A robotics start-up wants its first robots working for pilot customers, in warehouses and workshops laid out for people. It needs an adult-size, electric humanoid robot that walks on two legs and has two five-finger hands. The robot carries boxes, reaches over benches and handles ordinary tools.

These first robots will be pushed, dropped into their harness and repaired on site. With the power off, a person must be able to move the arms and legs by hand. A stop button on the robot and a radio stop must each cut the drives at once. An overhead safety tether then catches the robot; its two hooks take lifting eyes to DIN 580. A technician must be able to exchange a hand or the battery with hand tools.

The maker is a small precision workshop. At this volume it makes no moulds or dies for the product, and fitters assemble each robot by hand.

| Need | Target or limit |
|---|---|
| Yearly volume | 40 robots |
| Standing height | 1,500 to 2,000 mm, for door frames |
| Width with arms hanging | passes an 800 mm doorway |
| Mass without load | 95 kg at most |
| Payload | 20 kg in both hands, half in each, also briefly at arm's length |
| Reach, shoulder to fingertip | 700 mm at least |
| Walking speed, level floor | 1.5 m/s |
| Supply | 48 V, carried on board |
| Running time | 1.5 h at 450 W average |
| Surroundings | indoors, dry, 10 to 35 °C |

The designer's answer:

**What a loaded step asks**

I budget 82 kg for the robot, so 102 kg stands on one foot with the payload. Walking with the knee bent 36°, the shin leans 18° and the knee lies 425 × sin 18° = 131 mm ahead of the ankle. The 95 kg above that knee ask 935 N × 0.131 m = 123 N m.

At 1.5 m/s and two steps a second, a knee that folds and opens 60° within 0.4 s peaks at 30 × 2π / 0.4 = 471 °/s. The large joints therefore need about 160 N m and 540 °/s.

**Choices that set the layout**

| Question | Chosen | Rejected, and why |
|---|---|---|
| Reducer | cycloid, 29:1 | Strain wave at 100:1 reflects (100/29)² = 12 times the rotor inertia, which is bad for moving limbs by hand. One planetary stage of 10:1 asks 160 / 8.5 = 19 N m of a motor that peaks at 9.4. |
| Knee drive | in the thigh, 130 mm below the hip, with a rod | On the knee axis, its 2.8 kg adds 2.8 × (0.345² − 0.130²) = 0.29 kg m² to the swinging leg. |
| Ankle drives | two medium ones in the shin, sharing pitch and roll | One per axis at the ankle: pitch needs 130 N m and a medium drive gives 90, so a large one would hang 770 mm below the hip. |
| Leads past the joints | loops beside them | Through the drives: the crankshaft's bore is 5 mm and holds the output encoder's 3 mm stem. |

**Thirty joints from three drives**

The drives have cases of 120, 88 and 64 mm. Each holds a frameless motor, two discs half a turn apart, a crossed roller output bearing, two encoders and its own driver board. Rated torque is motor torque × 29 × 0.85.

Arm loads below take 10 kg at the end of the finger pads, with the arm's own weight estimated.

| Axis | Needs, N m | Rated / peak |
|---|---|---|
| Knee | 123 | 83 / 160 |
| Hip pitch, weight 130 mm off the axis | 817 N × 0.13 = 106 | 83 / 160 |
| Hip roll, with the other leg lifted | 817 N × 0.097 = 79 | 83 / 160 |
| Hip yaw, scrubbing the sole | about 46 | 44 / 90 |
| Ankle pitch, weight 130 mm forward | 1,001 N × 0.13 = 130 | peak 130 |
| Ankle roll, on the foot's edge | 1,001 N × 0.05 = 50 | 44 / 90 |
| Waist lean | about 152, estimated | 83 / 160 |
| Waist yaw | inertia only | 83 / 160 |
| Shoulder pitch and roll | 98 N × 0.775 + 29 = 105 | 83 / 160 and 88 / 120 |
| Arm yaw, elbow | 98 N × 0.493 + 6 = 54 at most | 44 / 90 |
| Wrist pitch | 98 N × 0.292 + 1.5 = 30 | 21 / 36 |
| Forearm roll, wrist bent 60° | 26 | 11 / 24 |
| Wrist roll | about 7 | 11 / 24 |
| Neck yaw and pitch | under 2 | 11 / 24 |

A standard medium drive would fail at shoulder roll and a small one at wrist pitch, so these two get longer motors, and the shoulder roll a wider gear. The body tilts the hip yaw drive at every step; its bearing is 60 × 76 mm instead of 50 × 66.

**The knee's rod**

Crank and shin lever have a radius of 44 mm and form a parallelogram with the rod. The effective lever is 22 mm in the full squat, so the rod carries 160 / 0.022 = 7.3 kN. Its 16 mm pins are held on both sides, in forks. Bush pressure is 7,270 / (16 × 12) = 38 MPa.

With the leg straight the lever is only 11.4 mm. The controller keeps the rod to 7.3 kN there, which leaves 83 N m. A nearly straight knee needs less.

**Hands that carry 10 kg**

Each finger has one self-locking worm servo and a link that curls its tip. The thumb has two servos and only steadies the load. A quarter of 98 N at the end of a pad asks about 2.5 N m, which is the servo's full peak. The worm then holds without current. A firm grip on ordinary tools isn't shown: the thumb's pinch force is to be worked out, then tried on real tools.

**Materials for forty robots a year**

| Pieces | Material | Process and what it asks |
|---|---|---|
| Leg frames, brackets, collars, side plates | aluminium 7075-T6 | milled; inside radii mostly 6.5 or 8.5 mm |
| Drive housings, caps, rings, flanges | aluminium 7075-T6 | turned, then drilled or milled |
| Head frame, neck deck, shelf, foot plate | aluminium 6061-T6 | milled |
| Carriers, knee axles, ankle cranks and crosses | 42CrMo4 | turned or milled; the axles then ground |
| Crankshafts | 16MnCr5 | turned, milled, case-hardened, ground |
| Cycloid discs | 100Cr6 | milled soft, hardened, ground |
| Covers, palms, finger bones | PA12 | powder printed, painted; cover walls 2.5 mm |
| Face window; camera pane | resin; acrylic | printed; laser cut |
| Soles, finger pads | rubber | laser cut |

Bearings, motors, servos, rod ends, battery, computer, cameras and safety relay are bought.

**Power, leads and stopping**

The battery stores 48 V × 20 Ah = 960 Wh. Eleven chains of power and data leave one fused board: three per leg, one per arm, two for the waist and one for the neck. Where a lead crosses a joint, grips or plugs hold it on both sides, with the slack between them. Below the upper arm's guide, the arm's leads run under the covers.

The button and the radio stop trip one relay. It opens the contactor and the battery's main outlet. The drivers then short their windings, which damps the fall into the tether.

**Building and repairing it**

Each drive is closed on the bench and bolted in as a unit. Pelvis and hips come first, then the legs, spine, torso, head and arms; the torso shells go on last. A hand comes off with four M3 screws and one plug. For the battery, the back and chest shells come off, then its plugs and four M5 screws, and it slides out forward.

**Check against the brief**

| Target | Verdict |
|---|---|
| 40 a year | no piece needs its own mould or die; whether the workshop has the hours to grind 40 × 30 × 2 = 2,400 cycloid discs a year is to be worked out |
| Height | met: 1,750 mm with knees bent for walking, 1,786 with straight legs |
| Doorway | met: 2 × (232 + 97 + 2.5) = 663 mm over the upper arms' cable loops |
| Mass | 82 kg budgeted; the pieces add up to an estimated 87, still under 95, but without the stronger parts called for below; to be weighed with them. At 87 kg, the knee needs 129 N m, and the ankle holds the loaded robot's weight only 124 mm forward instead of 130 |
| Payload | on the palms while standing, the arms' peak torque suffices, but the shoulders' 98 × 0.664 + 29 = 94 N m exceeds their rated torque. How long their motors bear that must be worked out, and so must the waist lean's load, a mere estimate close to its peak; walking with the load is to be tested. Missed on the fingertips with the wrist bent 60°: forearm roll lacks about 2 N m, so the controller must limit that bend to 45° |
| Reach | met: 781 mm |
| 1.5 m/s | knee speed suffices; gait and motor heating to be tested |
| 48 V, 1.5 h | met on paper: 960 / 450 = 2.1 h; average power to be tested |
| Limbs movable by hand | to be tested, as shorted windings resist fast motion |
| Stops | two ways to cut power are provided; to be tested |
| Tether | the hooks fit two DIN 580 M8 eyes; how the eyes, the neck deck and its four M5 screws bear a fall is to be tested. The eyes are rated for 2 × 140 kg in a straight pull, only 2.6 times the loaded robot's 107 kg, and for less at a slant, as a tipping robot pulls. It may even hang on one eye, which takes only about 95 kg at 45°, so both must become M12, rated for 240 kg there, and stay clear of the turning chin; a slack tether can pull harder, so it needs a shock absorber set below the slanted rating of one such eye, and room to sink. The model that follows has none of the changes called for in this table and the weak spots, and all of them hold up its release |
| Exchange on site | met with hand tools |
| Indoors, 10 to 35 °C | unsealed covers suit dry rooms; cooling to be tested |

Weak spots I must still mend:

- The waist lean, the ankle pitch and the finger servos have almost no reserve. A push could tip the robot, or a box slip out: the ankle's pitch limit must rise to 1,050 N × 0.15 m = 158 N m, where the foot tips over its toe anyway, out of its drives' 2 × 90, at the cost of roll, and the waist's too, once its gear is worked out beyond 160 N m. The fingers need stronger servos, which may thicken the palm.
- A hard fall may overload the hip yaw bearing, so it is inspected afterwards. Its load in a drop into the tether must be calculated before release, and a larger bearing fitted if that exceeds its rating.
- The arm yaw's lead bends slightly tighter than its 17.5 mm limit near one end of travel. It goes into the endurance test. If it broke, a held box could drop, so the controller must end that travel where the lead still keeps its limit.
- In each arm, the drives beyond the shoulder pitch share one 15 A fuse, or 720 W. One medium drive can take 12 A, so the controller must keep their sum within the fuse, or the arm sinks with its load.

design.py (build123d, millimetres) builds the pieces and their assembly, and ends with product, the parts list, where each made piece names the folder of its shop programs. Part 1 of 6:

FILE: design.py
"""Phantom MK1: an adult-size electric humanoid with thirty cycloidal actuators and two five-finger hands."""

import math
from collections import defaultdict
from dataclasses import dataclass, replace
from functools import cache

from build123d import *


# ---------------------------------------------------------------- skeleton
# Limbs are drawn for the robot's left (+x), hanging straight down from their joint.
X, Y, Z = Vector(1, 0, 0), Vector(0, 1, 0), Vector(0, 0, 1)
FLAT, COS_30 = Plane.XY, math.cos(math.radians(30))
LEFT, RIGHT = 1, -1
SIDE_NAME = {LEFT: "left", RIGHT: "right"}
HIP_X, HIP_Z = 68, 920  # hip roll axis
HIP_REACH = 79  # roll axis to yaw axis
HIP_DROP = 125  # roll axis to pitch axis
LEG_INSET = 19  # yaw axis to the leg's middle plane
THIGH, SHIN, ANKLE_Z = 345, 425, 61
WAIST_Z = 965  # face of the waist's output flange
LEAN_Z = 1135
SHOULDER_X, SHOULDER_Z = 232, 1395
SHOULDER_RISE = 30  # degrees by which the pitch axis climbs outward
SHOULDER_REACH = 100  # pitch flange to roll axis
ARM_OUT = 26  # the arm hangs outboard of its roll axis
ARM_YOKE, ELBOW_BRACKET = 170, 128  # the two parts of the upper arm
ELBOW_AHEAD = 16  # the elbow axis lies ahead of the arm's middle, so that the arm folds
FOREARM_YOKE, WRIST_BRACKET, WRIST_YOKE = 110, 75, 100  # the three parts of the forearm
NECK_Y, NECK_Z, NOD_Z = 15, 1450, 1540  # the neck's output flange, and its pitch axis

# The pose, in degrees from standing straight with the arms down.
LEG_POSE = {"hip roll": -2.7, "hip yaw": 0, "hip pitch": 18, "knee": 36, "ankle pitch": -18, "ankle roll": 2.7}
ARM_POSE = {
    LEFT: {"shoulder pitch": 16, "shoulder roll": 11, "arm yaw": -60, "elbow": 26, "forearm roll": -50, "wrist pitch": 8, "wrist roll": 58},
    RIGHT: {"shoulder pitch": 51, "shoulder roll": 43, "arm yaw": 12, "elbow": 81, "forearm roll": -22, "wrist pitch": 25, "wrist roll": -18},
}
FINGER_POSE, THUMB_POSE = {LEFT: 12, RIGHT: 8}, 5
# The controller also keeps limbs apart, and stops a thigh that swings back 5 degrees short of its range, at the hip roll drive
RANGES = {
    "waist yaw": (-60, 60), "waist lean": (-20, 20), "neck yaw": (-70, 70), "neck pitch": (-45, 45),
    "hip roll": (-20, 45), "hip yaw": (-45, 45), "hip pitch": (-90, 90), "knee": (0, 135),
    "ankle pitch": (-45, 30), "ankle roll": (-20, 20),
    "shoulder pitch": (-60, 170), "shoulder roll": (-10, 150), "arm yaw": (-90, 90), "elbow": (0, 135),
    "forearm roll": (-90, 90), "wrist pitch": (-60, 60), "wrist roll": (-90, 90),
    "finger": (0, 80), "thumb swing": (-90, 0), "thumb": (0, 75),
}
PAYLOAD, MASS = 20, 82  # kg
HAND_LOAD = round(9.81 * PAYLOAD / 2)  # N, lying on the hand or hung in its fingers; the thumb only steadies it
ANKLE_PITCH_PEAK = 130  # N m, from both cranks
FINGER_DRIVE = {"rated": 1.2, "peak": 2.5, "speed": 120, "brake": False}  # the worm locks itself

# ---------------------------------------------------------------- skins
WALL = 2.5  # printed covers
SEAM = 0.6  # between two covers
# Chest: z, half width, front, back, the crease's x and its set-back, front and back of the flank, half width of the back.
CHEST_ROWS = [
    (1082, 108, -72, 70, 56, 4, -26, 30, 60),
    (1104, 121, -86, 82, 62, 6, -34, 38, 68),
    (1150, 133, -108, 104, 72, 10, -48, 54, 78),
    (1210, 147, -126, 124, 86, 16, -62, 68, 88),
    (1280, 159, -136, 130, 104, 24, -70, 74, 96),
    (1350, 161, -137, 128, 124, 34, -70, 74, 98),
    (1410, 161, -126, 116, 138, 38, -62, 66, 100),
    (1452, 159, -98, 92, 140, 30, -46, 50, 104),
    (1476, 150, -62, 62, 132, 18, -28, 32, 104),
    (1487, 134, -30, 34, 120, 8, -12, 16, 100),
]
# The others: z, inner and outer x, front, back, width and depth of the front facets, width and depth of the back facets.
HEAD_ROWS = [
    (1504, -50, 50, -92, 40, 20, 36, 12, 20),
    (1530, -62, 62, -104, 60, 26, 50, 20, 30),
    (1580, -76, 76, -114, 80, 34, 64, 34, 44),
    (1630, -86, 86, -121, 90, 40, 72, 42, 52),
    (1660, -90, 90, -124, 93, 42, 74, 44, 54),
    (1690, -84, 84, -100, 93, 40, 62, 42, 50),
    (1720, -70, 70, -60, 88, 34, 44, 34, 40),
    (1741, -50, 50, -18, 76, 24, 26, 24, 26),
    (1750, -24, 24, 18, 58, 12, 12, 12, 12),
]
WAIST_ROWS = [
    (968, -48, 48, -55, 48, 12, 14, 22, 22),
    (1010, -49, 49, -56, 49, 12, 14, 20, 20),
    (1050, -57, 57, -58, 52, 14, 16, 14, 14),
    (1090, -67, 67, -60, 54, 18, 18, 10, 10),
    (1125, -72, 72, -60, 54, 18, 18, 8, 8),
]
PELVIS_ROWS = [
    (835, -46, 46, -52, 46, 14, 20, 16, 16),
    (850, -53, 53, -62, 54, 16, 26, 20, 20),
    (882, -66, 66, -76, 66, 26, 42, 28, 28),
    (918, -69.5, 69.5, -84, 68, 28, 50, 28, 28),
    (940, -69.5, 69.5, -79, 68, 30, 46, 28, 28),
    (962, -69.5, 69.5, -69, 68, 32, 36, 28, 28),
]
THIGH_ROWS = [  # and the width of the inner front facet
    (67, -56, 70, -12, 12, 14, 4, 12, 4, 14),
    (59, -60, 73, -34, 34, 16, 6, 14, 6, 16),
    (41, -64, 76, -55, 55, 18, 8, 16, 8, 20),
    (0, -67, 78, -69, 68, 20, 8, 18, 10, 30),
    (-45, -69, 81, -70, 69, 21, 9, 20, 10, 42),
    (-90, -69, 82, -81, 75, 22, 13, 21, 12, 42),
    (-130, -69, 82, -84, 76, 24, 16, 22, 12, 36),
    (-190, -69, 79, -81, 62, 24, 18, 18, 10, 26),
    (-250, -71, 75, -76, 36, 21, 18, 10, 7, 20),
    (-308, -73, 73, -70, 16, 18, 16, 8, 6, 16),
]
SHIN_ROWS = [
    (-30, -68, 68, -48, 7, 14, 14, 8, 6),
    (-44, -72, 72, -63, 17, 18, 20, 8, 6),
    (-92, -73, 73, -70, 45.5, 22, 26, 8, 7),
    (-145, -69, 69, -70, 50, 22, 26, 8, 7),
    (-200, -61, 61, -66, 50, 18, 22, 7, 7),
    (-260, -53, 53, -52, 49, 16, 20, 7, 7),
    (-320, -48, 48, -39, 49, 13, 16, 6, 6),
    (-380, -45, 45, -32, 50, 12, 14, 6, 6),
]
FOOT_ROWS = [  # from the floor up
    (5, -50, 50, -150, 70, 6, 6, 14, 14),
    (18, -50, 50, -150, 70, 6, 6, 14, 14),
    (30, -48, 48, -147, 68, 6, 6, 14, 14),
    (46, -42, 42, -140, 62, 6, 6, 12, 12),
]
SHOULDER_ROWS = [  # from the pitch flange toward the barrel
    (-1, -52, 52, -50, 50, 28, 28, 12, 16),
    (-35, -47, 47, -47, 50, 25, 25, 6, 8),
    (-70, -43, 43, -42, 50, 20, 20, 4, 4),
    (-100, -42, 42, -36, 50, 16, 14, 4, 4),
]
ARM_ROWS = [  # from the roll axis down
    (-10, -26, 54, -36, 56, 22, 20, 8, 14),
    (-35, -24, 67, -44, 56, 25, 25, 8, 22),
    (-70, -22, 74, -48, 56, 27, 27, 9, 28),
    (-100, -22, 74, -48, 56, 27, 27, 9, 28),
    (-135, -22, 74, -48, 56, 27, 27, 9, 28),
]
WRIST_ROWS = [  # from the forearm's flange down
    (0, -44, 44, -44, 44, 24, 24, 24, 24),
    (-25, -45, 45, -43, 42, 20, 18, 18, 20),
    (-52, -50, 50, -42, 38, 20, 16, 14, 18),
    (-80, -42, 42, -41, 38, 12, 10, 6, 8),
]
PALM_ROWS = [  # from the hand flange down; the palm looks toward -x
    (0, -28, 28, -30, 30, 15, 16, 15, 16),
    (-22, -25, 25, -43, 34, 11, 12, 13, 15),
    (-50, -21, 21, -46, 42, 10, 11, 10, 11),
    (-76, -16, 17, -45, 45, 7, 7, 7, 7),
    (-94, -13, 13, -44, 44, 5, 5, 5, 5),
]
ELBOW_ROWS = [  # from the arm's flange down; +x is ahead
    (-1, -45, 45, -45, 42, 26, 26, 18, 24),
    (-45, -44, 43, -43, 42, 25, 25, 16, 22),
    (-90, -42, 41, -42, 42, 20, 18, 12, 20),
    (-128, -30, 40, -42, 42, 8, 8, 8, 12),
]
BIB_CENTRE, BIB_RADIUS = (0, -470, 1640), 455  # the ball that scoops the top of the breast
SADDLE_Z, SADDLE_RADIUS = 1458, 190  # the dip between the shoulders
NOSE_Y, NOSE_EDGE = -73, [(16, 890), (38, 900), (44, 926), (34, 946)]
CHEST_SPLIT = 5  # the seam between chest and back
THIGH_BACK_FOOT = -229.5  # below it, the front cover alone flanks the knee
THIGH_FOLD = 18  # degrees of the back of the thigh that stay when the knee folds
TOE_HEIGHT, INSTEP_SLOPE, INSTEP_PANEL = 26, 10, (34, 16, 84)  # the panel's half width, and its ends from the toe
THIGH_LIP = (44, 3, 10)  # over the knee: half width, how far it stands out, height
BARREL_FRONT = {"shoulder": -47, "elbow": -43, "wrist": -43}
DRUM, DRUM_TOP = 44, -26  # radius and upper end of the covers of forearm and cuff
GROOVE, ARM_SEAM_Z = (1.2, 0.8), -76  # width and depth of the lines round the barrels' caps and the upper arm
EAR = (38, 1628)
TEMPLE_RIB, CHIN_RIM, RIB_PROUD = [(-104, 1652), (-40, 1668), (70, 1708), (70, 1714), (-40, 1678), (-104, 1658)], 5, 2
SHIN_LIP = (44, [(-51, -25), (-65, -32), (-65, -36), (-60, -42), (-51, -33)])  # under the knee: half width, and its section
GRILLE_RIM, THIGH_SEAM_Z, NOSE_SEAM_Z, TOE_BEVEL = 50, -136, 912, 3
ELBOW_DIMPLE = (20, (6, -66))  # in the back of the elbow's bracket

# ---------------------------------------------------------------- standard parts
CLEARANCE_HOLE = {2.5: 2.9, 3: 3.4, 4: 4.5, 5: 5.5, 6: 6.6, 8: 9}  # ISO 273, medium
CAP_HEAD = {2.5: 4.5, 3: 5.5, 4: 7, 5: 8.5, 6: 10, 8: 13}  # ISO 4762
HEX_KEY = {2.5: 2, 3: 2.5, 4: 3, 5: 4, 6: 5, 8: 6}
COUNTERBORE = {2.5: 5.2, 3: 6.2, 4: 7.8, 5: 9.5, 6: 11}
PITCH = {2.5: 0.45, 3: 0.5, 4: 0.7, 5: 0.8, 6: 1, 8: 1.25}
PLAY = 0.05  # comes off a pilot
TIGHT = 0.04  # goes on a pressed shaft
LEAD_IN, REAMER_ROOM = 0.4, 1
SEAT_TIGHT = 0.015  # comes off the bore for a bearing, a bush or a dowel; twice for a dowel that nothing else holds
JOURNAL_TIGHT, CRANK_TIGHT = 0.01, 0.004  # go on the shaft for a large and for a small bearing: k5
PUSH_FIT = 0.01  # comes off a journal on which a bearing's ring slides: g5
CLOSE_PLAY = 0.03  # comes off a pilot that must run true
RELIEF = 0.2  # keeps the second of two faces from bearing


# ---------------------------------------------------------------- actuators
@dataclass(frozen=True)
class Actuator:
    """A cycloidal actuator along z. Its case seats on z = 0, its output looks up, its motor lies below."""

    name: str
    case: float  # outside diameter
    count: int  # screws in the case's circle and in the output's
    case_circle: float
    case_screw: tuple  # thread, length; class 12.9
    case_dowel: tuple  # diameter, length
    out_circle: float
    out_screw: float
    stator: tuple  # bore, outside, stack
    winding: float  # how far the end turns stand out
    main_bearing: tuple  # bore, outside, width
    cam_bearing: tuple  # its caged rollers run on the eccentric and in the disc
    crank_bearing: tuple
    roller_circle: float
    roller: float
    throw: float  # of the eccentrics
    pin_circle: float
    pin: float  # the carrier's pins
    sleeve: float  # turns on each pin, and rolls in the discs' windows
    boss: tuple  # diameter and top of the carrier's pilot for the flange
    mount: float  # thickness of the link's ring
    board: float  # diameter of the driver
    socket_mouth: float  # from the axis to the mouths of the driver's sockets
    terminal: float  # the stator's three phase pins
    motor: tuple  # rated and peak torque
    peak: float  # at the output; the driver's current limit sets it
    speed: float
    pilot: float = 3  # the main bearing stands so far out of the case, and centres it
    pinch: float = RELIEF  # the case stops so far short of the link
    root: float = 0.4  # radius at the foot of the carrier's lip, under the corner of the main bearing
    cap: float = 9  # height of the rear cap
    bay: float = 16  # half the width of its opening for the plugs
    sealed: bool = True  # the main bearing has seals of its own
    variant: str = ""
    own: tuple = ()  # the pieces in which a variant differs

    def piece(self, name):
        return f"{self.variant if name in self.own else self.name} {name}"

    @property
    def rated(self):
        return math.floor(self.motor[0] * LOBES * EFFICIENCY)

    @property
    def matched(self):
        """Its bearing seat is faced to suit bearing, roller ring and link, within 0.01."""
        return self.pinch < RELIEF

    @property
    def lip(self):
        """The shoulders under the main bearing."""
        return self.pilot - 0.5

    @property
    def carrier_top(self):
        return self.pilot - 1

    @property
    def pin_window(self):
        return self.sleeve + 2 * self.throw + WINDOW_PLAY

    @property
    def out(self):
        """The face of the output flange."""
        return self.mount + RUNNING_GAP

    @property
    def gear_top(self):
        return self.pilot - self.main_bearing[2] - self.lip

    @property
    def gear_foot(self):
        return self.gear_top - 2 * self.cam_bearing[2] - 4 * DISC_GAP

    @property
    def stack_top(self):
        return self.gear_foot - BULKHEAD - 0.5 - self.winding

    @property
    def stack_foot(self):
        return self.stack_top - self.stator[2]

    @property
    def housing_foot(self):
        return self.stack_foot - self.winding - 2.5

    @property
    def back(self):
        return self.housing_foot - self.cap

    @property
    def flange(self):
        """Diameter of the shoulders at the main bearing's inner ring."""
        return self.main_bearing[0] + round((self.main_bearing[1] - self.main_bearing[0]) / 4)

    @property
    def window(self):
        """Bore of the lips at the main bearing's outer ring."""
        return self.main_bearing[1] - 4

    @property
    def ring(self):
        """Outside diameter of the link's ring."""
        return self.case + 5

    @property
    def hub_seat(self):
        return self.crank_bearing[0] - 1

    @property
    def crank_collar(self):
        """Between the eccentrics; it centres the shim."""
        return math.ceil(self.cam_bearing[0] + 2 * self.throw) + 0.8

    @property
    def board_circle(self):
        return self.board - 7

    @property
    def winding_circle(self):
        return (self.stator[0] + self.stator[1]) / 2 - 1

    @property
    def phase_pins(self):
        """Where the winding's three pins enter the driver, as the driver sees them."""
        columns = [14 * k - 3.5 if self.board > 60 else 10 * k - 2.8 for k in (-1, 0, 1)]
        return [(x, math.sqrt(self.winding_circle**2 / 4 - x**2)) for x in columns]

    @property
    def probe_pins(self):
        """The thermistor's two pins."""
        x, y = polar(self.winding_circle / 2, PROBE_ANGLE)
        return [(x, y + way * PROBE_PITCH / 2) for way in (-1, 1)]

    @property
    def terminals(self):
        return (self.phase_pins, self.terminal), (self.probe_pins, PROBE_PIN)


# Sizes of the actuators' insides
ROLLERS = 30
LOBES = ROLLERS - 1  # the ratio
EFFICIENCY = 0.85  # with the gear room a third full of EP grease, NLGI 1
SPIGOT, SPIGOT_HEIGHT, DOWEL_PROUD = 16, 5, 4
KEEPER, KEEPER_SEAT = (2.5, 6), 4.3  # the flange's own two screws, and where their heads bear
# The gear rolls on ground faces, with rollers and sleeves graded to suit: 5, 7 and 9 minutes of backlash, from large to small.
FLANK_PLAY, POCKET_PLAY, CAM_PLAY, WINDOW_PLAY, SLEEVE_PLAY = 0.005, 0.01, 0.005, 0.01, 0.005
ROOT_RELIEF, FLANK_START = 0.06, 0.14  # a disc's roots are milled deeper, up to this share of a lobe, so that the wheel runs out
END_FLOAT = 0.2  # the rear bearing locates the crankshaft; the front one has this room to its shoulder
POCKET_LIP = 0.4  # a pocket reaches so far past the middle of its roller
LIP, BULKHEAD, REGISTER, DISC_GAP, RUNNING_GAP, AIR_GAP = 1.5, 3, 1.5, 0.5, 1.5, 0.4
CAP_FLOOR, CAP_SCREW, CAP_GRIP, GATE_WALL = 1.4, 2.5, 6.5, 1.3
SOCKET_X, PLUG_LENGTH, FEED_PLUG_LENGTH = 8, 10, 16
CHAIN_SOCKET, FEED_SOCKET, SIGNAL_SOCKET = (15, 5.2), (15.5, 8.4), (5.8, 4.3)  # width and height: XT30 (2+2), XT60, JST GH of two ways
FAN_SOCKET = (7, SIGNAL_SOCKET[1])  # JST GH of three ways, so that it can't be taken for the CAN's
SIGNAL_X, OUTLET_X = 12.5, 24.5  # a large driver has its feed in the middle, then CAN and fan, then an outlet on either side
PROBE_PIN, PROBE_PITCH, PROBE_ANGLE = 0.6, 2.5, 157
TERMINAL_REACH, RECEPTACLE_WALL, RECEPTACLE_LENGTH = 4.5, 0.3, 4  # beyond the driver's face
STATOR_PEG = (4.5, 1.5)  # its hole in the bulkhead clocks the pins to the driver
MAGNET_RING = 3.5  # magnets and back iron
STEM, STEM_BORE, STEM_MAGNET = 3, 5, (4, 2)
CODE_RING, CODE_POLES, CODE_TRACK = (18, 26, 1.5), 14, 27  # its poles cancel on the axis, where the output's sensor lies
BOARD = 1.6
LARGE = Actuator(
    "Large", case=120, count=6, case_circle=112, case_screw=(4, 35), case_dowel=(4, 32), out_circle=56, out_screw=6,
    stator=(76, 104, 18), winding=4, main_bearing=(80, 96, 8), cam_bearing=(25, 37, 7), crank_bearing=(17, 35, 10),
    roller_circle=92, roller=6, throw=1, pin_circle=62, pin=10, sleeve=13, boss=(42, 7), mount=8.5,
    board=100, socket_mouth=36, terminal=2, motor=(3.4, 9.4), peak=160, speed=540, pinch=0.02, cap=12, bay=33,
)
MEDIUM = Actuator(
    "Medium", case=88, count=6, case_circle=82, case_screw=(3, 30), case_dowel=(3, 28), out_circle=36, out_screw=5,
    stator=(54, 76, 18), winding=3, main_bearing=(50, 66, 8), cam_bearing=(17, 24, 5), crank_bearing=(12, 28, 8),
    roller_circle=66, roller=4, throw=0.75, pin_circle=40, pin=7, sleeve=9, boss=(28, 5.5), mount=6.5,
    board=72, socket_mouth=33, terminal=1.5, motor=(1.8, 5.3), peak=90, speed=600,
)
SMALL = Actuator(
    "Small", case=64, count=4, case_circle=58, case_screw=(2.5, 25), case_dowel=(2.5, 24), out_circle=31.5, out_screw=5,
    stator=(34, 52, 12), winding=2.5, main_bearing=(40, 51, 5), cam_bearing=(13, 18, 4), crank_bearing=(10, 19, 5),
    roller_circle=45, roller=3, throw=0.5, pin_circle=30, pin=5, sleeve=7, boss=(20, 5), mount=5.5,
    board=50, socket_mouth=28, terminal=1, motor=(0.47, 1.4), peak=24, speed=720, root=0.2, sealed=False,
)
# Shoulder roll and wrist pitch hold the load at a lever, so their motors are longer, and the shoulder's gear is wider.
# The whole body tilts the hip's yaw, so its bearing is larger.
MOTOR_PIECES = ("motor housing", "stator", "rotor", "rotor hub", "crankshaft", "encoder stem")
GEAR_PIECES = ("roller ring", "cycloid disc", "roller set", "cam rollers", "pin set", "sleeve set", "case dowel")
OUTPUT_PIECES = ("bearing seat", "carrier", "output flange", "main bearing", "collar")
SHOULDER_ROLL = replace(
    MEDIUM, variant="Long", own=MOTOR_PIECES + GEAR_PIECES, stator=(54, 76, 36), motor=(3.6, 10.6), peak=120, speed=540,
    cam_bearing=(17, 24, 7), case_screw=(3, 35), case_dowel=(3, 32),
)
WRIST_PITCH = replace(SMALL, variant="Wrist", own=MOTOR_PIECES, stator=(34, 52, 22), motor=(0.86, 2.6), peak=36)
HIP_YAW = replace(MEDIUM, variant="Hip", own=OUTPUT_PIECES, main_bearing=(60, 76, 8), mount=7.5, pinch=0.01)
STEM_LENGTH = {LARGE: 65, MEDIUM: 55, SMALL: 45, SHOULDER_ROLL: 80, WRIST_PITCH: 55}
PIN_LENGTHS = {LARGE: (24, 40), MEDIUM: (20, 32), SMALL: (16, 26), SHOULDER_ROLL: (24, 35)}  # one pin of each carrier goes on through the flange into the link
CAM_ROLLERS = {LARGE: 13, MEDIUM: 14, SMALL: 14, SHOULDER_ROLL: 18}
DISC_SHIM = {"Large": (28, 40, 1), "Medium": (20, 28, 1), "Small": (15, 21, 1)}  # DIN 988


# ---------------------------------------------------------------- links
def polar(radius, degrees):
    return radius * math.cos(math.radians(degrees)), radius * math.sin(math.radians(degrees))


def belt_angle(a, b):
    """The angle at which a belt, laid anticlockwise, leaves one circle (u, v, radius) and meets the next."""
    return math.degrees(math.atan2(b[1] - a[1], b[0] - a[0]) - math.acos((a[2] - b[2]) / math.dist(a[:2], b[:2])))


def seat(at, out, plugs):
    """Where an actuator's case seats: its output looks along out, and its plugs along plugs."""
    return Plane(at, x_dir=Vector(out).cross(Vector(plugs)), z_dir=out)


def spots(way, *points):
    """Faces that take one screw each, which comes from that way."""
    return [Plane(at, z_dir=way) for at in points]


@dataclass(frozen=True)
class Bracket:
    """A channel that hangs from one actuator's flange and holds the next one crosswise, with its output toward +y."""

    hangs_on: Actuator
    screw: int  # length of the flange's screws
    holds: Actuator
    half: float  # half its width
    length: float
    ahead: float
    out_y: float  # the face of the held actuator's flange
    rib: float
    plugs: tuple
    cover_rows: tuple = (-26,)

    @property
    def seat(self):
        return seat((self.ahead, self.out_y - self.holds.out, -self.length), Y, self.plugs)

    @property
    def back(self):
        return self.out_y - RUNNING_GAP

    @property
    def cover_spots(self):
        y = self.seat.origin.Y - self.rib / 2
        return [Plane((way * self.half, y, z), z_dir=X * way) for way in (1, -1) for z in self.cover_rows]


@dataclass(frozen=True)
class Collar:
    """A cup round an actuator's case, with a pad toward +y that a side plate bolts to."""

    holds: Actuator
    pad_y: float
    half: float
    depth: float
    screw: tuple  # thread, length, and the plate's thickness under the head
    screw_x: float
    rows: tuple
    plugs: tuple  # each way that the actuator's plugs may look

    @property
    def holes(self):
        return [(way * self.screw_x, z) for way in (1, -1) for z in self.rows]


@dataclass(frozen=True)
class Yoke:
    """A side plate that swings on one actuator's flange, and a collar that holds the next one with its output down."""

    hangs_on: Actuator
    screw: int
    hub: float
    collar: Collar
    length: float
    aside: float
    plate: float  # its thickness

    @property
    def plate_y(self):
        return self.collar.pad_y - REBATE

    @property
    def seat_z(self):
        return self.collar.holds.out - self.length

    @property
    def rim_z(self):
        return self.seat_z + self.collar.depth

    @property
    def cover_spots(self):
        y, z = self.plate_y + 4.5, self.rim_z + 8
        return [*spots(X, (self.aside + self.collar.half, y, z)), *spots(-X, (self.aside - self.collar.half, y, z))]


# The frames under the covers
CORNER, DEEP_CORNER = 6.5, 8.5  # inside radii that the cutters leave
BLEND = 16  # radius at the root of an arm or a rib that bends at each step or lift
CASE_ROOM = 0.6  # on the diameter, round an actuator
RIB, SIDE_PLATE, REBATE = 4, 11, 1.5
BOSS, BOSS_FLOOR = 10, 3  # a cover's screw boss
HIP_PLUGS, ARM_PLUGS, WRIST_PLUGS = (0, -1, 0), (COS_30, 0.5, 0), (0, -1, 0)
MEDIUM_COLLAR = Collar(MEDIUM, 46.5, 33, 26, (5, 12, 4), 27, (6, 20), (ARM_PLUGS, (-COS_30, 0.5, 0)))
# The body hangs on the hip's pad, and prises at its top. No screw stands near its lower edge, where the side plate bends most.
HIP_COLLAR = Collar(HIP_YAW, 46.5, 36, 50, (6, 16, 5.5), 29, (4, 18, 32), (HIP_PLUGS,))
SMALL_COLLAR = Collar(SMALL, 34.5, 26, 26, (4, 12, 4), 21, (6, 20), (WRIST_PLUGS,))
HIP_TOP = 13  # the hip yaw flange, above the roll axis
HIP = Yoke(LARGE, 20, 38, HIP_COLLAR, HIP_DROP + HIP_TOP, 0, 14)
UPPER_ARM = Yoke(SHOULDER_ROLL, 20, 33, MEDIUM_COLLAR, ARM_YOKE, ARM_OUT, SIDE_PLATE)
FOREARM = Yoke(MEDIUM, 20, 28, SMALL_COLLAR, FOREARM_YOKE, -ELBOW_AHEAD, SIDE_PLATE)
CUFF = Yoke(SMALL, 16, 30, SMALL_COLLAR, WRIST_YOKE, 0, SIDE_PLATE)
SHOULDER = Bracket(LARGE, 25, SHOULDER_ROLL, 38, SHOULDER_REACH, 0, UPPER_ARM.plate_y, 26, (0, 0, 1))
ELBOW = Bracket(MEDIUM, 25, MEDIUM, 26, ELBOW_BRACKET, ELBOW_AHEAD, FOREARM.plate_y, 18, (0, 0, 1), (-26, -72))
WRIST = Bracket(SMALL, 16, WRIST_PITCH, 22, WRIST_BRACKET, 0, CUFF.plate_y, 10, (0, 0, 1))
NECK = Bracket(SMALL, 16, SMALL, 22, NOD_Z - NECK_Z, 0, 31, 8, (0, 0, 1))

WRIST_CAP_HOLES = [(-18, 0), (18, 0)]
ELBOW_CAP_TAIL, ELBOW_CAP_SLANT = 42, 16

# Pelvis, in the robot's own coordinates
HIP_FLANGE_Y = 84
WAIST_SEAT = seat((0, 0, WAIST_Z - LARGE.out), Z, Y)
HIP_SEAT = seat((HIP_X, HIP_FLANGE_Y + LARGE.out, HIP_Z), -Y, (-0.5, 0, COS_30))
TAIL_HALF, TAIL_FOOT, TAIL_END = 14, HIP_Z - 17, HIP_FLANGE_Y + RUNNING_GAP + REBATE
TAIL_SCREWS = [(-7, HIP_Z + 35), (7, HIP_Z + 35), (0, HIP_Z + 14), (0, HIP_Z - 8)]
PELVIS_SPOTS = [*spots(X, (66, 0, 950)), *spots(-X, (-66, 0, 950))]
HIP_BRACKET_TOP, HIP_SWING_ROOM = 16, 3  # the arm's thickness, and how far its root stands back for the side plate's corner
FAIRLEAD_SPOTS = spots(Z, (0, 73, WAIST_SEAT.origin.Z + LARGE.mount))
# The fairlead on the tail: the half width and depth of its eye, its bars, its height, and the gap between its two webs
FAIRLEAD_EYE, FAIRLEAD_BAR, FAIRLEAD_HIGH, FAIRLEAD_GAP = (36, 18), 6, 28, 9

# Thigh, about the hip pitch axis
THIGH_OUT = HIP.plate_y + LEG_INSET - LARGE.out  # inner face of the outer frame
KNEE_DRIVE_X, KNEE_DRIVE_Z = 4, -130
THIGH_SPLIT = KNEE_DRIVE_X + LARGE.mount
THIGH_SEAT = seat((THIGH_OUT, 0, 0), X, (0, -0.5, -COS_30))
KNEE_SEAT = seat((KNEE_DRIVE_X, 0, KNEE_DRIVE_Z), X, (0, -0.5, COS_30))
THIGH_POSTS = [(-56, -83), (53, -66), (34, -194), (6, -250)]
THIGH_DOWEL, THIGH_DOWELS = (5, 16), [(55.5, -97), (20, -222)]  # they keep the axle's two seats in line
FAN_WALL, FAN_X, FAN_Z, FAN_HOLES = -65, 36, -110, [(-16, -16), (16, 16)]
GRILLE_ZS = (-56, FAN_Z)  # the air leaves by the upper one
THIGH_PLATE, THIGH_PLATE_Z = (42, 18, 1), -21
THIGH_BACK, THIGH_BLOCK = 62, -50
THIGH_PLATE_HOLES = [(FAN_X + x, THIGH_PLATE_Z) for x in (-15, 15)]
THIGH_FRONT_SPOTS = spots(-Y, *((x, FAN_WALL, z) for x, z in THIGH_PLATE_HOLES), (6, THIGH_BLOCK, -274), (-38, THIGH_BLOCK, -222))
THIGH_BACK_SPOTS = spots(Y, (30, THIGH_BACK, -83), (30, THIGH_BACK, -124))
KNEE_HUB, KNEE_CHEEK, KNEE_AXLE, KNEE_BEARING = 30, -44, 25, (20, 42, 15)
AXLE_BOSS, AXLE_END = (38, 10), THIGH_OUT + 3  # on the outer frame, round the end that takes most of the rod's force
AXLE_SEAT, KNEE_SHIM = 8.5, (9, 15, 0.5)  # the shim is chosen so that the tapered rollers run without play
KNEE_CRANK, KNEE_CRANK_ANGLE, KNEE_CRANK_WIDTH = 44, 105, 16  # radius, and its angle from +y with the leg straight
# The lever is 22 in the full squat. Within 15 degrees of straight it is shorter, and the controller holds the rod to the same 7.3 kN.
KNEE_PIN = polar(KNEE_CRANK, KNEE_CRANK_ANGLE)
KNEE_ROD, ROD_BUSH, ROD_ROOM, ROD_PIN = THIGH + KNEE_DRIVE_Z, (16, 18, 12), 12.2, 35
# Crank and lever are forks, which hold each pin on both sides of the rod. A fork's bridge lies on the side that the rod never sweeps.
KNEE_EYE, FORK_THROAT, FORK_CHEEK = 14, 16, 7.5
FORK = ROD_ROOM + FORK_CHEEK
CRANK_FORK = ((23, 10, 12.5), (14, 38, KNEE_EYE), (*KNEE_PIN, KNEE_EYE))
LEVER_FORK, LEVER_ROOT = ((*KNEE_PIN, KNEE_EYE), (-35, 37, 10), (-37, 6, 10)), 8  # the cables pass over the hub beside it
PIN_WASHER, PIN_WASHER_REACH = (4.3, 12, 1), 12.2  # ISO 7093; it laps over the end of a pin
KNEE_FLANGE = Plane(FLAT.origin, x_dir=X.cross(Vector(0, *KNEE_PIN)), z_dir=X)
FENCE_X, FENCE_TOP, FENCE_FOOT = 13.5, -232, -298  # a rib of the front cover, between the ankle's cables and the rod
KNEE_HALF, KNEE_CAP_HOLES = 73, [(-12, -11), (0, 17)]

# Shin, about the knee axis
ANKLE_DRIVE_Y = -12
ANKLE_SEATS = {"upper": seat((29.5, ANKLE_DRIVE_Y, -88), X, (0, -0.5, COS_30)), "lower": seat((-22, ANKLE_DRIVE_Y, -181), -X, (0, -0.5, COS_30))}
ANKLE_LEVER, ANKLE_CRANK_WIDTH, ANKLE_BOSS, ANKLE_EAR = 40, 6, 12, 23
ANKLE_ROD, ROD_END_REACH, ROD_END_LENGTH = 11, 26, 42
CRANK_BALL, FOOT_BALL = (13, 10.2, 8), (18, 12.5, 16)  # ball, its faces, width; the foot's tilts by 24 degrees
CRANK_BALL_Z, FOOT_BALL_X = ANKLE_BOSS + CRANK_BALL[2] / 2, ANKLE_EAR + FOOT_BALL[2] / 2
CROSS, LUG_IN, LUG_OUT, LUG_RADIUS, ANKLE_BUSH, ANKLE_PIN = 22, 23, 33.8, 14, (10, 12, 10), 28
KNEE_BOSS, SHIN_BEAM = 27, 18
ANKLE_CUPS = [(plane.origin.Y, plane.origin.Z, MEDIUM.ring / 2) for plane in ANKLE_SEATS.values()]
SHIN_FRONT_SPOTS = spots(-Y, (0, ANKLE_DRIVE_Y - MEDIUM.ring / 2, -134), (0, -LUG_RADIUS, -368))
SHIN_BACK_SPOTS = spots(Y, (0, ANKLE_DRIVE_Y + MEDIUM.ring / 2, -134), (0, LUG_RADIUS, -368))

# Foot, from the floor under the ankle
SOLE, FOOT_PLATE = 5, 10
YOKE_SCREWS = [(0, -26), (0, 0), (-14, 40), (14, 40)]
FOOT_SPOTS = spots(Z, (0, -56, SOLE + FOOT_PLATE), (0, 58, SOLE + FOOT_PLATE))

# Waist and torso, in the robot's own coordinates
SPINE_HALF, SPINE_Y = 38, -35
LEAN_SEAT = seat((0, SPINE_Y + LARGE.out, LEAN_Z), -Y, X)
BELLY_SPOTS = [plane for way in (LEFT, RIGHT) for plane in spots(X * way, *((way * SPINE_HALF, -21, z) for z in (992, 1050)))]
LOIN_SPOTS = spots(Y, *((0, SPINE_Y, z) for z in (992, 1050)))
SHELF_Z, SHELF, SHELF_HALF = 1200, 10, 100
LEAN_COLLAR, LEAN_SCREWS = 24, [(x, -21.5) for x in (-54, -40, 40, 54)]
TORSO_HALF, TORSO_PLATE = 64, 6
SHOULDER_WAY = Vector(math.cos(math.radians(SHOULDER_RISE)), 0, math.sin(math.radians(SHOULDER_RISE)))
SHOULDER_SEAT = Plane(Vector(SHOULDER_X, 0, SHOULDER_Z) - SHOULDER_WAY * (SHOULDER_REACH + LARGE.out), x_dir=Y, z_dir=SHOULDER_WAY)
SHOULDER_CASE = seat((0, 0, 0), Z, X)
SHOULDER_SCREWS = [(-29.5, -10), (50, -10)]  # up the mount, and out of it
NECK_SEAT = seat((0, NECK_Y, NECK_Z - SMALL.out), Z, X)
DECK_SCREWS, DECK_DEPTH = [(x, NECK_Z - 13) for x in (-42, -14, 14, 42)], 16
EYE_X, EYE_Z = 73, 1462
BATTERY = (88, 148, 178)
BATTERY_SCREWS, BATTERY_EAR = [(x, z) for x in (-56, 56) for z in (1226, 1335)], 6
TORSO_WINDOW, LINER = ((88, 1268, 13), (96, 1325, 24)), 1.2
COMPUTER, COMPUTER_Z = (110, 110, 38), 1335
COMPUTER_SCREWS = [(x, COMPUTER_Z + z) for x in (-61, 61) for z in (-40, 40)]
POWER_BOARD, POWER_BOARD_Z, SPACER = (150, 72), 1240, 6
POWER_BOARD_FACE = TORSO_HALF + TORSO_PLATE + SPACER + BOARD
POWER_BOARD_HOLES = [(-32, -10), (40, -10), (-50, 30), (50, 30)]
FUSE_PEG, FUSE_PEG_AT = 2.4, (3.6, 21.7)  # under the holder of each feed's fuse, in line with the plus pin of its socket
# Seen from behind: the mouths of the sockets on the board's edges, and the upright terminals.
LOWER_OUTLETS = ("waist lean", "left hip", "left thigh", "left knee", "right knee", "right thigh", "right hip", "waist yaw")
POWER_OUTLETS = {
    **{name: (18 * (k - 3.5), -POWER_BOARD[1] / 2) for k, name in enumerate(LOWER_OUTLETS)},
    "left arm": (-POWER_BOARD[0] / 2, 6), "right arm": (POWER_BOARD[0] / 2, 6), "neck": (-66, POWER_BOARD[1] / 2),
}
POWER_SOCKETS = {"plus": (-44, 14), "minus": (35, 14), "converter": (64, 28), "computer": (-2, 26), "supply": (28, 26), "relay": (-33, 26), "chopper": (14, 12)}
SHELF_UNIT_X, HUNG_UNIT_X, SHELF_UNIT_SCREWS = 70, 82, [(0, -38), (0, 38)]
IMU_AT, IMU_SCREWS = (59, 1270), [(0, -17), (0, 17)]
CHEST_SPOTS = spots(-Y, *((x, -TORSO_HALF - TORSO_PLATE, 1365) for x in (-53, 53)))
CHEST_INSERTS = spots(Y, *((x, -TORSO_HALF - TORSO_PLATE, 1228) for x in (-112, 112)))
BACK_SPOTS = spots(Y, *((x, TORSO_HALF + TORSO_PLATE, z) for x in (-82, 82) for z in (1225, 1395)))
SKIRT_Z, PANEL_THREAD = 1108, 16
WELLS = {"Stop button": ((0, 104, 1420), 37), "Main switch": ((46, 104, 1414), 26), "Charge socket": ((-46, 104, 1414), 26)}  # in the back: floor, bore

# Head, in the robot's own coordinates
HEAD_DECK_Z, HEAD_DECK, HEAD_SPLIT, BROW_Z, FACE_TAB = 1596, 8, -12, 1640, 8
SKULL_SPOTS = spots(Y, *((x, 56, HEAD_DECK_Z + HEAD_DECK / 2) for x in (-26, 26)))
FACE_SPOTS = spots(-Z, *((x, -62, HEAD_DECK_Z) for x in (-34, 34)))
CAMERA_SCREWS = {"Stereo camera": [(-20, -96), (20, -96)], "Rear camera": [(-8, 72), (8, 72)]}  # the rear lens lies flush in the skull
LENSES, PANE = (-18, 0, 18), (58, 26, 2)
PANE_SEAT = Plane((0, -119.3, 1617), x_dir=X, z_dir=(0, *polar(1, 187.5))).offset(-PANE[2])

# Hand, from the underside of its flange
HAND_FLANGE, HAND_SCREWS, PALM_FOOT = 2 * DRUM, [(x, y) for x in (-33, 33) for y in (-13, 13)], 4
PALM_PILOT, PALM_PEG, PALM_PEG_Y = 78, 4, 34
# The hand's lead bends up from the converter's plug in a groove of the palm, whose nose rises through a window in the flange
HAND_WINDOW, NOSE_PLAY, HAND_LEAD_Y, HAND_BEND, HAND_BEND_TILT = (29, 41.5, 8.5, 3.5), 0.5, -6.5, 17, 30
CONVERTER_SEAT, CONVERTER_HALF, CONVERTER_SCREWS = Plane((4, 0, -9), x_dir=X, z_dir=Z), 14, [(0, -18), (0, 18)]
KNUCKLES = {"index": (-30, -105), "middle": (-9, -107), "ring": (12, -106), "little": (33, -104)}
SERVO_HALF, SERVO_NOSE, SERVO_LENGTH, SERVO_HOLES = 6.5, 8, 42, (20, 34)
SERVO_SHAFT, FINGER_SIDE, FINGER_GAP, FINGER_PIN = 6, -10, 0.3, (6, 16)
HORN, HORN_ROOT, HORN_TIP, HORN_SHEET = 22, 4.5, 2.5, 2  # the steel lever on the servo's shaft
HORN_FACE = -SERVO_HALF - FINGER_GAP - HORN_SHEET
TIP_LEVER, TIP_LEVER_SHEET = 24, 4
PHALANX, FINGERTIP, THUMB_BASE, THUMB_TIP = 38, (8, 6, 36), 52, (9.5, 7, 45)
# The link passes the tip's joint by about 5 all through the bend. A quarter of the hand's load on the end of a pad asks 2.5 N m, and 190 N of the link.
LINK_ANCHOR, LINK_EYE, LINK_SHEET, LINK_PIN = (1.9, -5), (-5.5, -2), 1.5, 2.5
FINGER_PAD = (9, 18, 1)
FINGER_LINK = math.hypot(LINK_ANCHOR[0] - LINK_EYE[0], LINK_ANCHOR[1] + PHALANX - LINK_EYE[1])
THUMB_ROOT, THUMB_DROP, THUMB_HALF, THUMB_LUG = (-4.5, -30, -22), 20, 11, 9
THUMB_LUG_FOOT = THUMB_ROOT[2] - THUMB_DROP - THUMB_HALF - FINGER_GAP - THUMB_LUG
FINGER_TONGUE, PALM_SPLIT, PALM_CUFF, PALM_RIB = (-7.3, SERVO_HALF - TIP_LEVER_SHEET - FINGER_GAP), 4, 14, 5
SHORT_RIB = [(-30, -58), (-30, -93), (PALM_SPLIT, -93), (PALM_SPLIT, -58)]  # it ends under the thumb
LONG_RIB = [(-30, -2), *SHORT_RIB[1:], (-15, -30), (-15, -16), (-24, -2)]  # it passes the thumb's servo
FULL_RIB = [(-30, -2), *SHORT_RIB[1:3], (PALM_SPLIT, -2)]
HAND_BACK_SPOTS = spots(X, (9, -4, -46), (9, 22.5, -46))

FEED, CHAIN = 6, 5  # the drives' cables: a CAN pair, and two cores in PTFE of 2.5 mm2 up to a large drive, of 1.3 mm2 beyond it
IN, OUT = -1, 1
NAPE_PORT, NAPE_PORT_BORE, PORT_DEPTH = (0, 68, 1459), 26, 14  # the head's cables leave the back here
# Slots for a grommet that grips two cables: the middle of the face that it sits on, which looks out
GROMMET, GROMMET_HEAD, GROMMET_BARB = (33, 11), 1.5, 0.6
GROMMETS = {
    "neck": Plane((44, -4, -30), x_dir=Y, z_dir=X),
    "thigh": Plane((-49, -37, -50), x_dir=X, z_dir=(0, -0.5, COS_30)),
    "shoulder": Plane((50, -15, -32), x_dir=Z, z_dir=X),
    "arm": Plane(Vector(ARM_OUT, 0, -108) + Vector(ARM_PLUGS) * 58, x_dir=Z.cross(Vector(ARM_PLUGS)), z_dir=ARM_PLUGS),
}
CABLE_GUIDE, CABLE_GUIDE_Z = (-58, 4), (-14, -46)  # on the back of the upper arm
# From the guide on, the arm's leads run under the covers
LEAD_WAY, LEAD_GRIP, FLEX_RADIUS = CHAIN + 2, CHAIN - 0.2, 3.5 * CHAIN  # the width of a way and of a seat, and the least radius of a lead that moves
GUIDE_FLARE, ELBOW_PORT = 24, (-42, -2, (-62, -78))  # degrees by which the guide's mouths open; x, y and the ends of the slot under it
ELBOW_POST = (14, (13, -52), 22)  # the slack for the arm's yaw coils round it: diameter, x and z, and y of its free end
LEAD_Y, BARREL_SLOTS = -36, {"elbow": (-115, 48), "wrist": (-148, -12)}  # a lead's plane behind a barrel's cap; the slot in the rim, in degrees from +x upward
LEAD_SEAT = (6, 9, 2, 4)  # length and width of its jaws, how far they reach past the lead's middle, and their mouth
LEAD_SEATS = {"elbow": [((-13, LEAD_Y, -88), -90)], "wrist": [((-22, LEAD_Y, -47), -64), ((6, -37.5, -7), -28)]}  # place, and heading from +x upward
LID_WINDOW = (-18, 4, -41, 0, 3)  # in the top of the wrist cover
ANGLED_PLUG, PLUG_SIDE_EXIT, PLUG_BACK_EXIT = (11, 6.6), (6.5, 24), 7.5  # length and height; its lead leaves so far out, at the side by an angle
# A loop in a drum: the angle from the front at which it turns back with the joint at zero; angle and height at which it leaves the next link.
LOOP_RADIUS, ROLLING_LOOPS = DRUM - WALL - LEAD_WAY / 2, {"forearm roll": (70, 36, 3), "wrist roll": (80, 38, 9)}
# Cable clips: the screw's place, the way out of the frame, and the way to the cable
CLIP_REACH, CLIP_RISE, CLIP_FOOT, CLIP_Z, SHOULDER_CLIP = 9, 4, 2, 1156, (16, 63, 3.5)
COLLAR_EAR = (-53, 6)  # on the hip collar's rim, beside the plugs: y of its screw, and its thickness
BAY_LID, BAY_LID_SCREWS, BAY_LID_CLIPS = 3, [(-40, -39), (40, -39)], [(CLIP_REACH - x, -68) for x in (0, OUTLET_X)]
SHIN_NECK = Vector(0, *polar(1, belt_angle((0, 0, KNEE_BOSS), ANKLE_CUPS[0])))  # square to the front of the shin, under the knee's hub
# The ribbed guide on the knee's hub: where its foot begins, the pitch and radius of its ribs, and how far it wraps the hub.
KNEE_GUIDE, GUIDE_PITCH, GUIDE_RADIUS, GUIDE_WRAP = Plane(X * -10 + SHIN_NECK * KNEE_BOSS, x_dir=X, z_dir=SHIN_NECK), 8, 42, 125
GUIDE_SPOTS = spots(SHIN_NECK, KNEE_GUIDE.from_local_coords((0, -6)))
CLIPS = {
    "torso": [seat((-POWER_OUTLETS[name][0] - CLIP_REACH, TORSO_HALF + TORSO_PLATE, CLIP_Z), Y, X) for name in LOWER_OUTLETS],
    "nape": [seat((x, TORSO_HALF + TORSO_PLATE, z), Y, way) for x, z, way in ((38, 1423, -Z), (-14, 1412, X))],
    "head": [seat((-CLIP_REACH - 5, 40, HEAD_DECK_Z), -Z, X)],
    "shoulder": [seat(SHOULDER_CLIP, Y, X)],
    "tail": [seat((-CLIP_REACH, 79, TAIL_FOOT), -Z, X)],
    "lid": [seat((*at, 0), Z, -X) for at in BAY_LID_CLIPS],
    "collar": [seat((0, COLLAR_EAR[0], HIP_COLLAR.depth), Z, X)],
    "hip": [
        seat((HIP_REACH - 12, 34, HIP_TOP + HIP_BRACKET_TOP), Z, -X),
        *(seat((HIP_REACH - MEDIUM.flange / 2, y, HIP_TOP + HIP_BRACKET_TOP / 2), -X, Y) for y in (34, 52)),
    ],
    "thigh": [seat((x, THIGH_BLOCK, -222), -Y, -X) for x in (-17, 1)],
    "shin": [seat(KNEE_GUIDE.origin + X * way * (GUIDE_PITCH - CLIP_REACH) + X.cross(SHIN_NECK) * down, SHIN_NECK, X * way) for way, down in ((-1, 18), (1, 30))],
}


# ---------------------------------------------------------------- features that recur
def bolt_circle(diameter, count, start=0, centre=(0, 0)):
    return [tuple(c + p for c, p in zip(centre, polar(diameter / 2, start + 360 * k / count))) for k in range(count)]


def out_holes(size, centre=(0, 0)):
    return bolt_circle(size.out_circle, size.count, 45 * (size.count == 4), centre)


def case_holes(size, centre=(0, 0)):
    return bolt_circle(size.case_circle, size.count, 45 * (size.count == 4), centre)


def case_dowels(size):
    return bolt_circle(size.case_circle, 2, 90)


def side_plane(x):
    """A plane across x; its sketch axes are y and z."""
    return Plane.YZ.offset(x)


def front_plane(y):
    """A plane across y; its sketch axes are x and z, and it looks forward."""
    return Plane.XZ.offset(-y)


def level(z):
    return Plane.XY.offset(z)


def turned(*points):
    """Half the section of a round piece, from (diameter, z) or (diameter, z, chamfer) points."""
    corners = [Vector(p[0] / 2, p[1]) for p in points]
    outline = []
    for p, before, corner, after in zip(points, corners[-1:] + corners, corners, corners[1:] + corners):
        outline += [corner + (q - corner).normalized() * p[2] for q in (before, after)] if len(p) > 2 else [corner]
    with BuildSketch(Plane.XZ, mode=Mode.PRIVATE) as section:
        Polygon(*outline, align=None)
    return section.sketch


def discs(plane, diameter, places=((0, 0),), bore=0):
    with BuildSketch(plane, mode=Mode.PRIVATE) as sketch:
        with Locations(*places):
            Circle(diameter / 2)
            if bore:
                Circle(bore / 2, mode=Mode.SUBTRACT)
    return sketch.sketch


def outline(plane, points, radius=0):
    """A polygon with its corners rounded."""
    turning = sum(a[0] * b[1] - a[1] * b[0] for a, b in zip(points, [*points[1:], points[0]]))
    with BuildSketch(plane, mode=Mode.PRIVATE) as sketch:
        Polygon(*(points if turning > 0 else reversed(points)), align=None)
        if radius:
            fillet(sketch.vertices(), radius)
    return sketch.sketch


def oblong(plane, u0, u1, v0, v1, radius=0):
    return outline(plane, [(u0, v0), (u1, v0), (u1, v1), (u0, v1)], radius)

def lozenge(plane, *circles):
    """The outline of a belt laid anticlockwise round circles (u, v, radius)."""
    runs = []
    for a, b in zip(circles, circles[1:] + circles[:1]):
        angle = belt_angle(a, b)
        runs.append((angle, *(Vector(c[:2]) + polar(c[2], angle) for c in (a, b))))
    with BuildSketch(plane, mode=Mode.PRIVATE) as sketch:
        with BuildLine():
            for circle, before, run in zip(circles, runs[-1:] + runs, runs):
                middle = Vector(circle[:2]) + polar(circle[2], before[0] + (run[0] - before[0]) % 360 / 2)
                ThreePointArc(before[2], middle, run[1])
                Line(run[1], run[2])
        make_face()
    return sketch.sketch


def round_inside(sketch, radius):
    """Gives each inside corner of the sketch in hand the radius that a cutter leaves."""
    face, corners = sketch.face(), []
    for vertex in sketch.vertices():
        at = Vector(vertex)
        ways = [edge.tangent_at(end) * (1 - 2 * end) for edge in face.edges() for end in (0, 1) if (edge @ end - at).length < 1e-4]
        between = ways[0] + ways[1]
        if between.length > 0.02 and not face.is_inside(at + between.normalized() * 0.1):
            corners.append(vertex)
    if corners:
        fillet(corners, radius)


def merged(plane, radius, *sketches):
    """Sketches drawn on XY, joined with round inside corners and laid on the plane."""
    with BuildSketch(plane, mode=Mode.PRIVATE) as sketch:
        for one in sketches:
            add(one)
        round_inside(sketch, radius)
    return sketch.sketch


def cut(sketch, depth, both=False):
    extrude(sketch, amount=depth, both=both, mode=Mode.SUBTRACT)


def drill(plane, places, diameter, depth):
    cut(discs(plane, diameter, places), depth)


def counterbore(plane, places, thread, depth, sunk):
    """Clearance holes for cap screws whose heads lie so far below the plane."""
    drill(plane, places, CLEARANCE_HOLE[thread], depth)
    drill(plane, places, COUNTERBORE[thread], math.copysign(sunk, depth))


def tap(plane, places, thread, depth):
    """Blind threads, with the tap drill's hole three pitches deeper."""
    drill(plane, places, thread, depth)
    drill(plane, places, thread - PITCH[thread], depth + math.copysign(3 * PITCH[thread], depth))


def ream(plane, places, diameter, depth):
    """Blind dowel holes, with the drill's hole deeper than the reamer's."""
    drill(plane, places, diameter, depth)
    drill(plane, places, round(diameter - (0.2 if diameter < 8 else 0.3), 1), depth + math.copysign(REAMER_ROOM, depth))


def lead_in(plane, diameter):
    """Chamfers the mouth of a bore that goes in from the plane."""
    cone = Solid.make_cone(diameter / 2 + LEAD_IN, diameter / 2 - LEAD_IN, 2 * LEAD_IN, plane)
    add(cone, mode=Mode.SUBTRACT)


def mirrored(part):
    with BuildPart() as piece:
        add(part.mirror(Plane.YZ))
    return piece.part


# ---------------------------------------------------------------- screws, pins and bearings
def hex_socket(key, top, depth):
    cut(outline(level(top), bolt_circle(key / math.cos(math.pi / 6), 6)), -depth)


def cap_screw(thread, length):
    """ISO 4762."""
    with BuildPart() as screw:
        head = CAP_HEAD[thread]
        revolve(turned((0, -length), (thread, -length, 0.12 * thread), (thread, 0), (head, 0), (head, thread, 0.1 * thread), (0, thread)))
        hex_socket(HEX_KEY[thread], thread, 0.55 * thread)
    return screw.part


def button_screw(thread, length):
    """ISO 7380."""
    head, high, key = {2.5: (4.7, 1.4, 1.5), 3: (5.7, 1.65, 2), 4: (7.6, 2.2, 2.5), 8: (14, 4.4, 5)}[thread]
    with BuildPart() as screw:
        revolve(turned((0, -length), (thread, -length, 0.12 * thread), (thread, 0), (head, 0), (head, 0.15 * high), (0.9 * head, 0.4 * high), (0.45 * head, high), (0, high)))
        hex_socket(key, high, 0.6 * high)
    return screw.part


def dowel(diameter, length):
    """ISO 2338."""
    with BuildPart() as pin:
        revolve(turned((0, 0), (diameter, 0, diameter / 10), (diameter, length, diameter / 10), (0, length)))
    return pin.part


def plain_ring(bore, outside, width):
    with BuildPart() as ring:
        extrude(discs(Plane.XY, outside, bore=bore), amount=width)
    return ring.part


def inner_ring(bore, outside, width, corner=0):
    with BuildPart() as ring:
        add(plain_ring(bore, bore + 0.32 * (outside - bore), width))
        if corner:
            fillet(ring.edges().filter_by(GeomType.CIRCLE).group_by(SortBy.RADIUS)[0], corner)
    return ring.part


def outer_ring(bore, outside, width):
    """With its rolling elements and seals."""
    return plain_ring(bore + 0.32 * (outside - bore) + 0.1, outside, width)


# ---------------------------------------------------------------- lofted skins
def facets(blend):
    """The corners (x, y, blend) of a section with four facets."""

    def corners(x0, x1, y0, y1, fx, fy, bx, by):
        points = [(x0 + fx, y0), (x1 - fx, y0), (x1, y0 + fy), (x1, y1 - by), (x1 - bx, y1), (x0 + bx, y1), (x0, y1 - by), (x0, y0 + fy)]
        return [(*p, blend) for p in points]

    return corners


def thigh_facets(x0, *sizes):
    """The thigh's section; its inner crease runs slantwise down to the knee."""
    (_, y, blend), *others = facets(6)(x0, *sizes[:-1])
    return [(x0 + sizes[-1], y, blend), *others]


def shield(half, front, back, crease, set_back, flank_front, flank_back, back_half):
    """The corners of the chest's section: a crowned breast between two creases, flanks and a flat back."""
    side = [(crease, front + set_back, 4), (half, flank_front, 22), (half, flank_back, 26), (back_half, back, 30)]
    return [(0, front, 90), *side, *[(-x, y, blend) for x, y, blend in reversed(side)]]


def even(rows, count):
    """Rows at even steps, on curves through the given rows that never overshoot them."""
    steps = [math.hypot(b[0] - a[0], max(abs(v - u) for u, v in zip(a[1:5], b[1:5]))) for a, b in zip(rows, rows[1:])]
    rates = [[(v - u) / h for u, v in zip(a, b)] for a, b, h in zip(rows, rows[1:], steps)]
    slopes = [rates[0], *([2 * p * q / (p + q) if p * q > 0 else 0 for p, q in zip(a, b)] for a, b in zip(rates, rates[1:])), rates[-1]]
    for i in range(count):
        s, k = i * sum(steps) / (count - 1), 0
        while k < len(steps) - 1 and s > steps[k]:
            s, k = s - steps[k], k + 1
        t, h = s / steps[k], steps[k]
        yield [
            (1 + 2 * t) * (1 - t) ** 2 * a + t * (1 - t) ** 2 * h * p + t * t * (3 - 2 * t) * b + t * t * (t - 1) * h * q
            for a, b, p, q in zip(rows[k], rows[k + 1], slopes[k], slopes[k + 1])
        ]


def inset(points, before, after, wall):
    """A section's corners, moved in by a wall that is measured square to the skin."""
    sides = []
    for i, p in enumerate(points):
        j = (i + 1) % len(points)
        inward = Vector(0, 0, 1).cross(points[j] - p).normalized()
        run = after[i] + after[j] - before[i] - before[j]
        sides.append((inward, inward.dot(p) + wall * min(math.hypot(1, inward.dot(run) / run.Z), 2.6)))
    return [
        Vector((c * n.Y - d * m.Y) / m.cross(n).Z, (d * m.X - c * n.X) / m.cross(n).Z, points[0].Z)
        for (m, c), (n, d) in zip(sides[-1:] + sides, sides)
    ]


def blended(points, blends):
    """A closed outline with its corners blended."""
    runs = []
    for p, q, a, b in zip(points, points[1:] + points, blends, blends[1:] + blends):
        way = (q - p).normalized() * min(1, 0.9 * (q - p).length / (a + b))
        runs.append((p + way * a, q - way * b))
    edges = []
    for before, run, corner in zip(runs[-1:] + runs, runs, points):
        edges += [Edge.make_bezier(before[1], corner, run[0]), Edge.make_bezier(*run)]
    return Wire(edges)


def skin(rows, corners, wall=0, shut=(False, False)):
    """The smooth body through the rows; with a wall, the room inside it, which runs out of each end that isn't shut."""
    way, count = math.copysign(1, rows[-1][0] - rows[0][0]), 2 * len(rows)
    if wall:
        first, last = (wall if end else -0.3 for end in shut)
        rows = [row for row in even(rows, 300) if first <= (row[0] - rows[0][0]) * way <= (rows[-1][0] - rows[0][0]) * way - last]
    rows = list(even(rows, count))
    rings = [[Vector(x, y, row[0]) for x, y, _ in corners(*row[1:])] for row in rows]
    blends = [blend - 0.4 * wall for _, _, blend in corners(*rows[0][1:])]
    if wall:
        rings = [inset(ring, rings[max(k - 1, 0)], rings[min(k + 1, count - 1)], wall) for k, ring in enumerate(rings)]
        rings[0] = [p + Z * min(first, 0) * way for p in rings[0]]
        rings[-1] = [p - Z * min(last, 0) * way for p in rings[-1]]
    return Solid.make_loft([blended(ring, blends) for ring in rings])


# ---------------------------------------------------------------- the pieces of an actuator
def cap_holes(size):
    return bolt_circle(size.case_circle, 3, 90) if size.count == 6 else bolt_circle(size.case_circle, 2)


def board_holes(size):
    return bolt_circle(size.board_circle, 2)


def carrier_pins(size):
    return bolt_circle(size.pin_circle, size.count, 90)


def keeper_holes(size):
    """Between an output screw and a pin."""
    return bolt_circle(size.main_bearing[0] - 5.5, 2, 13 if size.count == 6 else 22)


def ring_rollers(size):
    return bolt_circle(size.roller_circle, ROLLERS, 90)


def motor_housing(size):
    """Holds the stator; its bulkhead shuts the gear room and carries the rear crank bearing."""
    top, foot, stator = size.gear_foot, size.housing_foot, size.stator[1]
    _, seat, width = size.crank_bearing
    floor, boss, across = top - BULKHEAD, top - width - LIP, min(seat + 5, rotor_bore(size) - 5)
    with BuildPart() as housing:
        revolve(turned(
            (seat - 2.5, boss), (across, boss), (across, floor), (stator - 1.5, floor), (stator - 1.5, size.stack_top),
            (stator + PLAY, size.stack_top), (stator + PLAY, foot, LEAD_IN), (size.case, foot, LEAD_IN),
            (size.case, top - REGISTER, LEAD_IN), (stator - PLAY, top - REGISTER), (stator - PLAY, top, LEAD_IN),
            (seat - SEAT_TIGHT, top, LEAD_IN), (seat - SEAT_TIGHT, top - width), (seat - 2.5, top - width),
        ))
        thread, length = size.case_screw
        tap(level(top - REGISTER), case_holes(size), thread, case_seat(size) - length - 1 - top + REGISTER)
        tap(level(foot), cap_holes(size), CAP_SCREW, 6.5)
        pin, length = size.case_dowel
        ream(level(DOWEL_PROUD), case_dowels(size), pin - SEAT_TIGHT, -length - 0.5)
        drill(level(floor), [(0, size.winding_circle / 2)], *STATOR_PEG)
    return housing.part


def case_seat(size):
    """Where the heads of the case screws bear, in the link's ring."""
    return size.mount - size.case_screw[0]


def out_seat(size, length):
    """Where the heads of the output screws bear, above the flange: their tips end just inside the carrier."""
    return size.gear_top + 1.5 + length - size.out


def stator(size):
    """Its winding and its thermistor end in pins, which plug into the driver as the rear cap goes on."""
    (bore, outside, stack), (peg, depth) = size.stator, STATOR_PEG
    foot = size.stack_foot - size.winding
    with BuildPart() as wound:
        extrude(discs(level(size.stack_foot), outside, bore=bore), amount=stack)
        extrude(discs(level(foot), outside - 4, bore=bore + 2), amount=stack + 2 * size.winding)
        extrude(discs(level(size.stack_top + size.winding), peg - 2 * PLAY, [(0, size.winding_circle / 2)]), amount=depth)
        for places, pin in size.terminals:
            extrude(discs(level(foot), pin, [(-x, y) for x, y in places]), amount=size.housing_foot - TERMINAL_REACH - foot)
        chamfer(wound.edges().group_by(Axis.Z)[0], PROBE_PIN / 3)
    return wound.part


def receptacle_set(size):
    """Soldered through the driver; a spring contact in each grips a pin of the stator."""
    with BuildPart() as sleeves:
        for places, pin in size.terminals:
            extrude(discs(FLAT, pin + 2 * RECEPTACLE_WALL - PLAY, places, pin), amount=RECEPTACLE_LENGTH)
    return sleeves.part


def rotor_bore(size):
    return size.stator[0] - 2 * MAGNET_RING


def rotor(size):
    with BuildPart() as magnets:
        extrude(discs(level(size.stack_foot), size.stator[0] - 2 * AIR_GAP, bore=rotor_bore(size)), amount=size.stator[2])
    return magnets.part


def hub_top(size):
    return size.gear_foot - size.crank_bearing[2]


def code_level(size):
    """The face that the rotor's code ring lies on."""
    return size.housing_foot + 4


def stem_foot(size):
    """The output encoder's magnet hangs on this stem, level with the code ring."""
    return code_level(size) - CODE_RING[2] + STEM_MAGNET[1]
